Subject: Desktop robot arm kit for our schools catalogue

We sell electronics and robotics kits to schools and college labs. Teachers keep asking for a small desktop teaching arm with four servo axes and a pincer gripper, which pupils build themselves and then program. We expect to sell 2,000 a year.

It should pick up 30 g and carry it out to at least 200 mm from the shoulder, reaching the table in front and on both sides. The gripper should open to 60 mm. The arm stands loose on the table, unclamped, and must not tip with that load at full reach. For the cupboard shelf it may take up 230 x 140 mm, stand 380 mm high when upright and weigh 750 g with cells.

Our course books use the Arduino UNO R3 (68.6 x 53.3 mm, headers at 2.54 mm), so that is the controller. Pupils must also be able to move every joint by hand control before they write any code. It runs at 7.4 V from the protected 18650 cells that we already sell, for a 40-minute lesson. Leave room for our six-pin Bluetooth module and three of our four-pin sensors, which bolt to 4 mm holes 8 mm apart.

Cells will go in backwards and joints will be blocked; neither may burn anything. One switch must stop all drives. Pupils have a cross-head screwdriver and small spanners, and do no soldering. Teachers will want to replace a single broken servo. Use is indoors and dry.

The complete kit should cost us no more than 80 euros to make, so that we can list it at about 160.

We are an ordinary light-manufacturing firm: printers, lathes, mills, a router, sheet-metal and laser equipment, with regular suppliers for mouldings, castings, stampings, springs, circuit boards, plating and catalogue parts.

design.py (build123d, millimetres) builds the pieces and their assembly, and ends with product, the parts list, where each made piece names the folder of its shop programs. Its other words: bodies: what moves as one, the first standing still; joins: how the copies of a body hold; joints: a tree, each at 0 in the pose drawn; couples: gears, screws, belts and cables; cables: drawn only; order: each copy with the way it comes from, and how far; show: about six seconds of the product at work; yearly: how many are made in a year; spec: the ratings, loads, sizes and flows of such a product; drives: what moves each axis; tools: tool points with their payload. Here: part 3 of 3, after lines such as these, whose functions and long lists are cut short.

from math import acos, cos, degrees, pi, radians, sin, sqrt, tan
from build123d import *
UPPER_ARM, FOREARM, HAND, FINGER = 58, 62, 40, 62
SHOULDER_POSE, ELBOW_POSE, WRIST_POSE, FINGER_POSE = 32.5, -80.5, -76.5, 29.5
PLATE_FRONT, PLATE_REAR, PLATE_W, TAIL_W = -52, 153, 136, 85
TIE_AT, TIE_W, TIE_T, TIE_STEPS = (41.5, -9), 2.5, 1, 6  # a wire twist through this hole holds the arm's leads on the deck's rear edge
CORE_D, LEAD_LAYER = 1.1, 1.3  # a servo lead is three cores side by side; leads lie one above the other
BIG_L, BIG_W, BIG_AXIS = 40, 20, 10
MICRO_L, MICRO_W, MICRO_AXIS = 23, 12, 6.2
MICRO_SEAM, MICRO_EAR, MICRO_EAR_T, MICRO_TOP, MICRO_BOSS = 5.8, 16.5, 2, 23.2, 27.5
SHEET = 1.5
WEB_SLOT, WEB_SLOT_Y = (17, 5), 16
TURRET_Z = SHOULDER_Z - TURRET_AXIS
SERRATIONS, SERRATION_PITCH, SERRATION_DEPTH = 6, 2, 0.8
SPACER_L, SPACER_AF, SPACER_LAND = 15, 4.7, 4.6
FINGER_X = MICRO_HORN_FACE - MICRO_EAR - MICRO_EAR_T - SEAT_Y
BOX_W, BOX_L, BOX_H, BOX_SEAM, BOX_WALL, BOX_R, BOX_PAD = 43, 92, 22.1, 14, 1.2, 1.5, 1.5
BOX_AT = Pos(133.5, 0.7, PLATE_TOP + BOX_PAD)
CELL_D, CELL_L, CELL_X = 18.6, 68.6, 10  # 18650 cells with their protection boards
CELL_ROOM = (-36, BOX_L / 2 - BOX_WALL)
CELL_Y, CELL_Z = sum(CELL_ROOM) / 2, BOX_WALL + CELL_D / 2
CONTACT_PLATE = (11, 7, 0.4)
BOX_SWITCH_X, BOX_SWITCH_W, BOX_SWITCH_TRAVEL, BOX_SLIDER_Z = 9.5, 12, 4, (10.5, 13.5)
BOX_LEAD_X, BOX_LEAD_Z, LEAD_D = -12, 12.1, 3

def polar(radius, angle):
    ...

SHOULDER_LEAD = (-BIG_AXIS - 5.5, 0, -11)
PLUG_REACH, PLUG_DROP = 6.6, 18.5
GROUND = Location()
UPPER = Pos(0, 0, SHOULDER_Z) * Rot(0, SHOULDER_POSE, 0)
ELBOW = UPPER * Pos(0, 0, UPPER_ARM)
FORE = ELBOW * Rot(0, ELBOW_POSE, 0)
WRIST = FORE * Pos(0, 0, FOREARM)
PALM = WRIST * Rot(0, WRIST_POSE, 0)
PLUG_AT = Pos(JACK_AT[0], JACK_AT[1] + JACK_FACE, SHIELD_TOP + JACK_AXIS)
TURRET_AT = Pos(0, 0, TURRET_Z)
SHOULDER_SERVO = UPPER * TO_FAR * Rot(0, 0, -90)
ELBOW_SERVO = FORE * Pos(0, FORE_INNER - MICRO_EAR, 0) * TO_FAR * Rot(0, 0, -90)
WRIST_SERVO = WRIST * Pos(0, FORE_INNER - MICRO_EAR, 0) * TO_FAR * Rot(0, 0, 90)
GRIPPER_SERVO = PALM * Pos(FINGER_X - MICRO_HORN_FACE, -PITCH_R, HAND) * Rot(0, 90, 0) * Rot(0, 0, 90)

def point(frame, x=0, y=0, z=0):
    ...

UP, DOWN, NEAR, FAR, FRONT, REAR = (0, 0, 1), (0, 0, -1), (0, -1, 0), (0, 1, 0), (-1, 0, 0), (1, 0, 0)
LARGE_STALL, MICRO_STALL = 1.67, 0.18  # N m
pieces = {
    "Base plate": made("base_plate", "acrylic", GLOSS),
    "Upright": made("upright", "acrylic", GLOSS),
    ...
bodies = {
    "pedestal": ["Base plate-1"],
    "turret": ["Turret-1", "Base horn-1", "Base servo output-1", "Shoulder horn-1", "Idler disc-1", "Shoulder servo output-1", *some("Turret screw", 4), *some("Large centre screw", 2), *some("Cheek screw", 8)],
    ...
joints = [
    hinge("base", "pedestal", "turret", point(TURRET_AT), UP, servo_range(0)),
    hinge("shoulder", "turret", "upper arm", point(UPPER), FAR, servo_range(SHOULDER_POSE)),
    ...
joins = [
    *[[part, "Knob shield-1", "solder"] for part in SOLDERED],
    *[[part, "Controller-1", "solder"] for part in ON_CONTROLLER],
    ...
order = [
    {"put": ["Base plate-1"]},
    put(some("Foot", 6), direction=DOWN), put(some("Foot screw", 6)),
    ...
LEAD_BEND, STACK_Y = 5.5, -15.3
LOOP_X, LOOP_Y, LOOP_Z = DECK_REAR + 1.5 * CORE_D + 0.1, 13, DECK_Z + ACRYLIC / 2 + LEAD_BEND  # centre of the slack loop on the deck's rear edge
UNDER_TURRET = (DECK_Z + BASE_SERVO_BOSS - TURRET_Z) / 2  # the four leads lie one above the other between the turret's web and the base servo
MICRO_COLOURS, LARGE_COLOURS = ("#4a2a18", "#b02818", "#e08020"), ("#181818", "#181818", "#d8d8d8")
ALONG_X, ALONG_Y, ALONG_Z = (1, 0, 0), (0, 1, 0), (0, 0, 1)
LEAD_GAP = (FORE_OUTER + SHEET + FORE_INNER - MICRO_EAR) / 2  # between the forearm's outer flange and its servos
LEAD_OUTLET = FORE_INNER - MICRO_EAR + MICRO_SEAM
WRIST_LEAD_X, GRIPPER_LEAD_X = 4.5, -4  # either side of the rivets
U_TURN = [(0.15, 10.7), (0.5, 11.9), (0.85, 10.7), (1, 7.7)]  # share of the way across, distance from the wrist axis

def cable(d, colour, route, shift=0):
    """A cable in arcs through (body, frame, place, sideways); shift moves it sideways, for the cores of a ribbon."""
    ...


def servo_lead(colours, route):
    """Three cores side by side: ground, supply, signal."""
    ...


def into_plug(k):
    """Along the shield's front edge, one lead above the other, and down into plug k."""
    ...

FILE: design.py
def from_turret(k):
    """Down through the turret's slot and over the deck, below all that turns; then round a loop that pays out as the base turns, through the tie and into plug k."""
    under = (k - 2.5) * LEAD_LAYER
    slope = under * sin(radians(45))
    loop = [(LOOP_X, LOOP_Y + y, LOOP_Z + z) for y, z in (polar(LEAD_BEND - under, angle) for angle in (90, 45, 0, -45, -90))]
    tied = [(LOOP_X, TIE_AT[1] + y, LOOP_Z - LEAD_BEND + under) for y in (5, TIE_W / 2, -TIE_W / 2)]
    return [("turret", TURRET_AT, (-slope, -WEB_SLOT_Y, SHEET / 2 - slope), ALONG_Y),
            *[("turret", TURRET_AT, (x, y, UNDER_TURRET - under), ALONG_Y) for x, y in ((7.5, -WEB_SLOT_Y), (12, -WEB_SLOT_Y - 0.3), (16, -WEB_SLOT_Y - 1))],
            ("pedestal", GROUND, (32, -17, TURRET_Z + UNDER_TURRET - under), (-0.3, 1, 0)), ("pedestal", GROUND, (43.5, -9, 85 - under), (-0.8, 0.6, 0)),
            *[("pedestal", GROUND, place, FRONT) for place in ((LOOP_X - 0.3, 4, LOOP_Z + LEAD_BEND - 0.3 - under), *loop, *tied)],
            ("pedestal", GROUND, (LOOP_X + 4, -18, 73 + under), (-1, -0.8, 0)), *[(*stop[:3], FRONT) for stop in into_plug(k)]]


def hairpin(x, y, z, radius, angles, twist):
    """A turn in the elbow, out of the forearm's open side; it unwinds as the elbow straightens."""
    return [("forearm", FORE, (x - radius + u, y, z - w), (twist * u, 0, -twist * w)) for u, w in (polar(radius, angle) for angle in angles)]


def down_upper_arm(k, layer, y):
    """Forward through the elbow's fork, in a stack down the shoulder servo's front edge, and under it in a slack bow; k is the plug."""
    out = layer * LEAD_LAYER
    return [*[("upper arm", ELBOW, place, ALONG_Y) for place in ((-5, (y + 4 * STACK_Y) / 5, out - 17), (-11.3 - 0.7 * out, STACK_Y, 0.7 * out - 20))],
            *[("upper arm", UPPER, (x - out, STACK_Y, z), ALONG_Y) for x, z in ((-12.5, 30), (-12, 12), (-15, -7))],
            *[("turret", GROUND, place, ALONG_Y) for place in ((-17 - 0.9 * out, -WEB_SLOT_Y, 102 - 0.5 * out), (-7 - 0.5 * out, -WEB_SLOT_Y, 95.3 - 0.9 * out))],
            *from_turret(k)]


def through_forearm(x, sideways):
    return [("forearm", FORE, (x, LEAD_GAP, z), sideways) for z in (FOREARM + 3, FOREARM - 3, FOREARM / 2, 3)]


def out_of_micro(body, servo):
    return [(body, servo, (x - MICRO_AXIS, 0, MICRO_SEAM), ALONG_Y) for x in (0.6, -1.5)]


def in_box(*places):
    return [("pedestal", BOX_AT, place, ALONG_X) for place in places]


BOX_OUTLET = (BOX_LEAD_X, -BOX_L / 2, BOX_LEAD_Z)
CONTACT_TAG = (CELL_ROOM[0] + CONTACT_PLATE[2], CELL_Z + CONTACT_PLATE[1] / 2)
OVER_WALL = BOX_SEAM + 2.2

# Supply rails and what they feed
# Battery, 7.4 V (8.4 V full): two protected cells in series, box switch, two-core lead (22 AWG), barrel plug, main fuse, a transistor that blocks reversed cells, shield's slide switch.
#   About 1.5 A at work. The servos draw little until their pulses come, and are started in turn. The cells come out to be charged.
#   The main fuse holds 3 A and trips by 6 A, the switches' rating, before the cells cut off at 8 A; all five servos stalled (6.7 A) trip it. All fuses reset themselves.
#   Either switch cuts every drive. Behind them lie servo ports 1 and 2, the blue outlet, the step-down converter and, through a diode, the controller's VIN.
# Servo rail, 5.9 V, 3 A: step-down converter on the shield, for servo ports 3 to 6.
#   Port 1, port 2 and this rail each have a fuse that holds 1.5 A and trips by 3 A, the plugs' rating.
# Logic, 5 V, 0.15 A: the controller's regulator, for knobs 1 to 4 (A0 to A3), buttons (D8, D9), buzzer (D11), lamp (D13), the third sensor port (D10, D12),
#   the radio (D0 through a diode, D1 through a divider), and the I2C bus (A4, A5) with two sensor ports and the converter that reads knobs 5 and 6.
# Base servo: port 1, D7, 2.4 A stalled. Shoulder servo: port 2, D6, 2.4 A. Port 3 (D5) is spare. Wrist, elbow and gripper servos: ports 4 to 6, D4 to D2, 0.7 A each.
# Each servo holds its own motor driver and potentiometer, and has one three-core lead (26 AWG). There are no brakes: without power the arm sinks.
cables = [
    *servo_lead(LARGE_COLOURS, [*[("pedestal", GROUND, place, sideways) for place, sideways in (
        ((-BIG_AXIS - 2.3, 0, 45.3), NEAR), ((-14, 0, 45.3), NEAR), ((-21, 7, 45.3), FRONT), ((-14, 14, 46), FAR), ((-7, 15, 47), FAR), ((10, 14, 50), FAR), ((33, 13, 57), FAR),
        ((47, 4, 63), (1, 1, 0)), ((55.5, -9, 65.3), ALONG_X))], *into_plug(0)]),
    *servo_lead(LARGE_COLOURS, [("upper arm", SHOULDER_SERVO, SHOULDER_LEAD, ALONG_Z), ("upper arm", SHOULDER_SERVO, (SHOULDER_LEAD[0] - 1.5, 0, SHOULDER_LEAD[2]), ALONG_Z),
                                *[("turret", GROUND, place, ALONG_Y) for place in ((-8.3, -12.8, 98.5), (-3.8, -15.3, 95.2))], *from_turret(1)]),
    *servo_lead(MICRO_COLOURS, [*out_of_micro("forearm", ELBOW_SERVO), *hairpin(0, LEAD_OUTLET, -7.7, 6, (45, 90, 135), 1), *down_upper_arm(3, 1, LEAD_OUTLET)]),
    *servo_lead(MICRO_COLOURS, [*out_of_micro("forearm", WRIST_SERVO), *[("forearm", WRIST, (WRIST_LEAD_X * share, LEAD_OUTLET + (LEAD_GAP - LEAD_OUTLET) * share, z), FRONT) for share, z in U_TURN],
                                *through_forearm(WRIST_LEAD_X, FRONT), *hairpin(WRIST_LEAD_X, LEAD_GAP, -1, 10.5, (0, 45, 90, 135), -1), *down_upper_arm(2, 0, LEAD_GAP)]),
    *servo_lead(MICRO_COLOURS, [*out_of_micro("hand", GRIPPER_SERVO), ("hand", PALM, (-28.5, -25, 34), (0.5, -1, 0.4)), ("hand", PALM, (-24, -20, 24), (1, -0.5, 0.4)),
                                ("hand", PALM, (-15, -15, 18), (0.4, 0, 1)), ("hand", PALM, (-3, LEAD_GAP, 16.5), (0.1, 0, 1)),
                                ("forearm", WRIST, (-15, LEAD_GAP, 7), (-1, 0, 0.8)), ("forearm", WRIST, (-7.5, LEAD_GAP, 8.5), (0.5, 0, 1)),
                                *through_forearm(GRIPPER_LEAD_X, REAR), *hairpin(GRIPPER_LEAD_X, LEAD_GAP, -1, 5.8, (0, 48, 96, 144), 1), *down_upper_arm(4, 2, LEAD_GAP)]),
    cable(LEAD_D, "#202022", [*[("pedestal", PLUG_AT, place, ALONG_X) for place in ((0, -PLUG_REACH, -PLUG_DROP), (0, -PLUG_REACH, -23), (2.5, -7.5, -31), (9, -8, -34.3), (15, -7, -32), (17.5, -2.5, -26.3))],
                              *in_box((BOX_LEAD_X, -BOX_L / 2 - 2.5, BOX_LEAD_Z), BOX_OUTLET, (BOX_LEAD_X, 3 - BOX_L / 2, BOX_LEAD_Z))]),
    cable(1.4, "#181818", in_box((BOX_LEAD_X, 3 - BOX_L / 2, BOX_LEAD_Z), (BOX_LEAD_X + 2, -39.7, OVER_WALL - 0.6), (4.5 - CELL_X, *CONTACT_TAG))),
    cable(1.4, "#b02818", in_box((BOX_LEAD_X, 3 - BOX_L / 2, BOX_LEAD_Z), (-5, -41, BOX_LEAD_Z), (BOX_SWITCH_X - BOX_SWITCH_W / 2, -41, BOX_LEAD_Z))),
    cable(1.4, "#b02818", in_box((BOX_SWITCH_X + 4, -42, BOX_SEAM), (CELL_X + 1, -39, OVER_WALL), (CELL_X - 2, *CONTACT_TAG))),
    cable(1.4, "#b02818", in_box(*[(side * (CELL_X - CONTACT_PLATE[0] / 2 + 0.5), CELL_ROOM[1] - 0.8, CELL_Z - 2) for side in (-1, 1)])),
]


def posture(seconds, base, shoulder, elbow, wrist, fingers):
    angles = {"base": base, "shoulder": shoulder - SHOULDER_POSE, "elbow": elbow - ELBOW_POSE, "wrist": wrist - WRIST_POSE, "gripper": fingers - FINGER_POSE}
    return {"move": {**angles, **{f"knob {k}": angle for k, angle in enumerate(angles.values(), 1)}}, "seconds": seconds}


show = [posture(1.3, 50, -65, -55, -45, 40), posture(0.5, 50, -65, -55, -45, 10), posture(1.2, 0, 0, -25, -25, 10),
        posture(1.3, -50, -65, -55, -45, 10), posture(0.5, -50, -65, -55, -45, 40), posture(1.2, 0, SHOULDER_POSE, ELBOW_POSE, WRIST_POSE, FINGER_POSE)]

product = {
    "name": "Desktop servo arm with knob shield",
    "yearly": 2000,
    "pieces": pieces,
    "bodies": bodies,
    "joins": joins,
    "joints": joints,
    "couples": [{"follows": "idler", "drive": "gripper", "ratio": -1, "between": ["Idler finger-1", "Drive finger-1"]}],
    # Peak is the servo's stall torque. Servos have no continuous rating; rated is stall over the margin of 1.5 that their makers advise for moving and brief holding
    "drives": [
        {"joint": "base", "by": ["Base servo-1", "Base servo output-1"], "rated": 1.1, "peak": LARGE_STALL, "speed": 375, "brake": False},
        {"joint": "shoulder", "by": ["Shoulder servo-1", "Shoulder servo output-1"], "rated": 1.1, "peak": LARGE_STALL, "speed": 375, "brake": False},
        *[{"joint": name, "by": [f"Micro servo-{k}", f"Micro servo output-{k}"], "rated": 0.12, "peak": MICRO_STALL, "speed": 550, "brake": False} for k, name in enumerate(("elbow", "wrist", "gripper"), 1)],
    ],
    "tools": [{"on": "Gripper housing-1", "at": point(PALM, FINGER_X + SHEET + SPACER_L / 2, 0, HAND + FINGER - SERRATIONS * SERRATION_PITCH / 2), "payload_kg": 0.03}],
    "cables": cables,
    "order": order,
    "show": show,
    "spec": {"grams": 670, "size": [None, PLATE_W, None], "volts": 7.4,
             "loads": [{"joint": name, "newton_metres": LARGE_STALL if name in ("base", "shoulder") else MICRO_STALL} for name in ("base", "shoulder", "elbow", "wrist", "gripper")]},
}
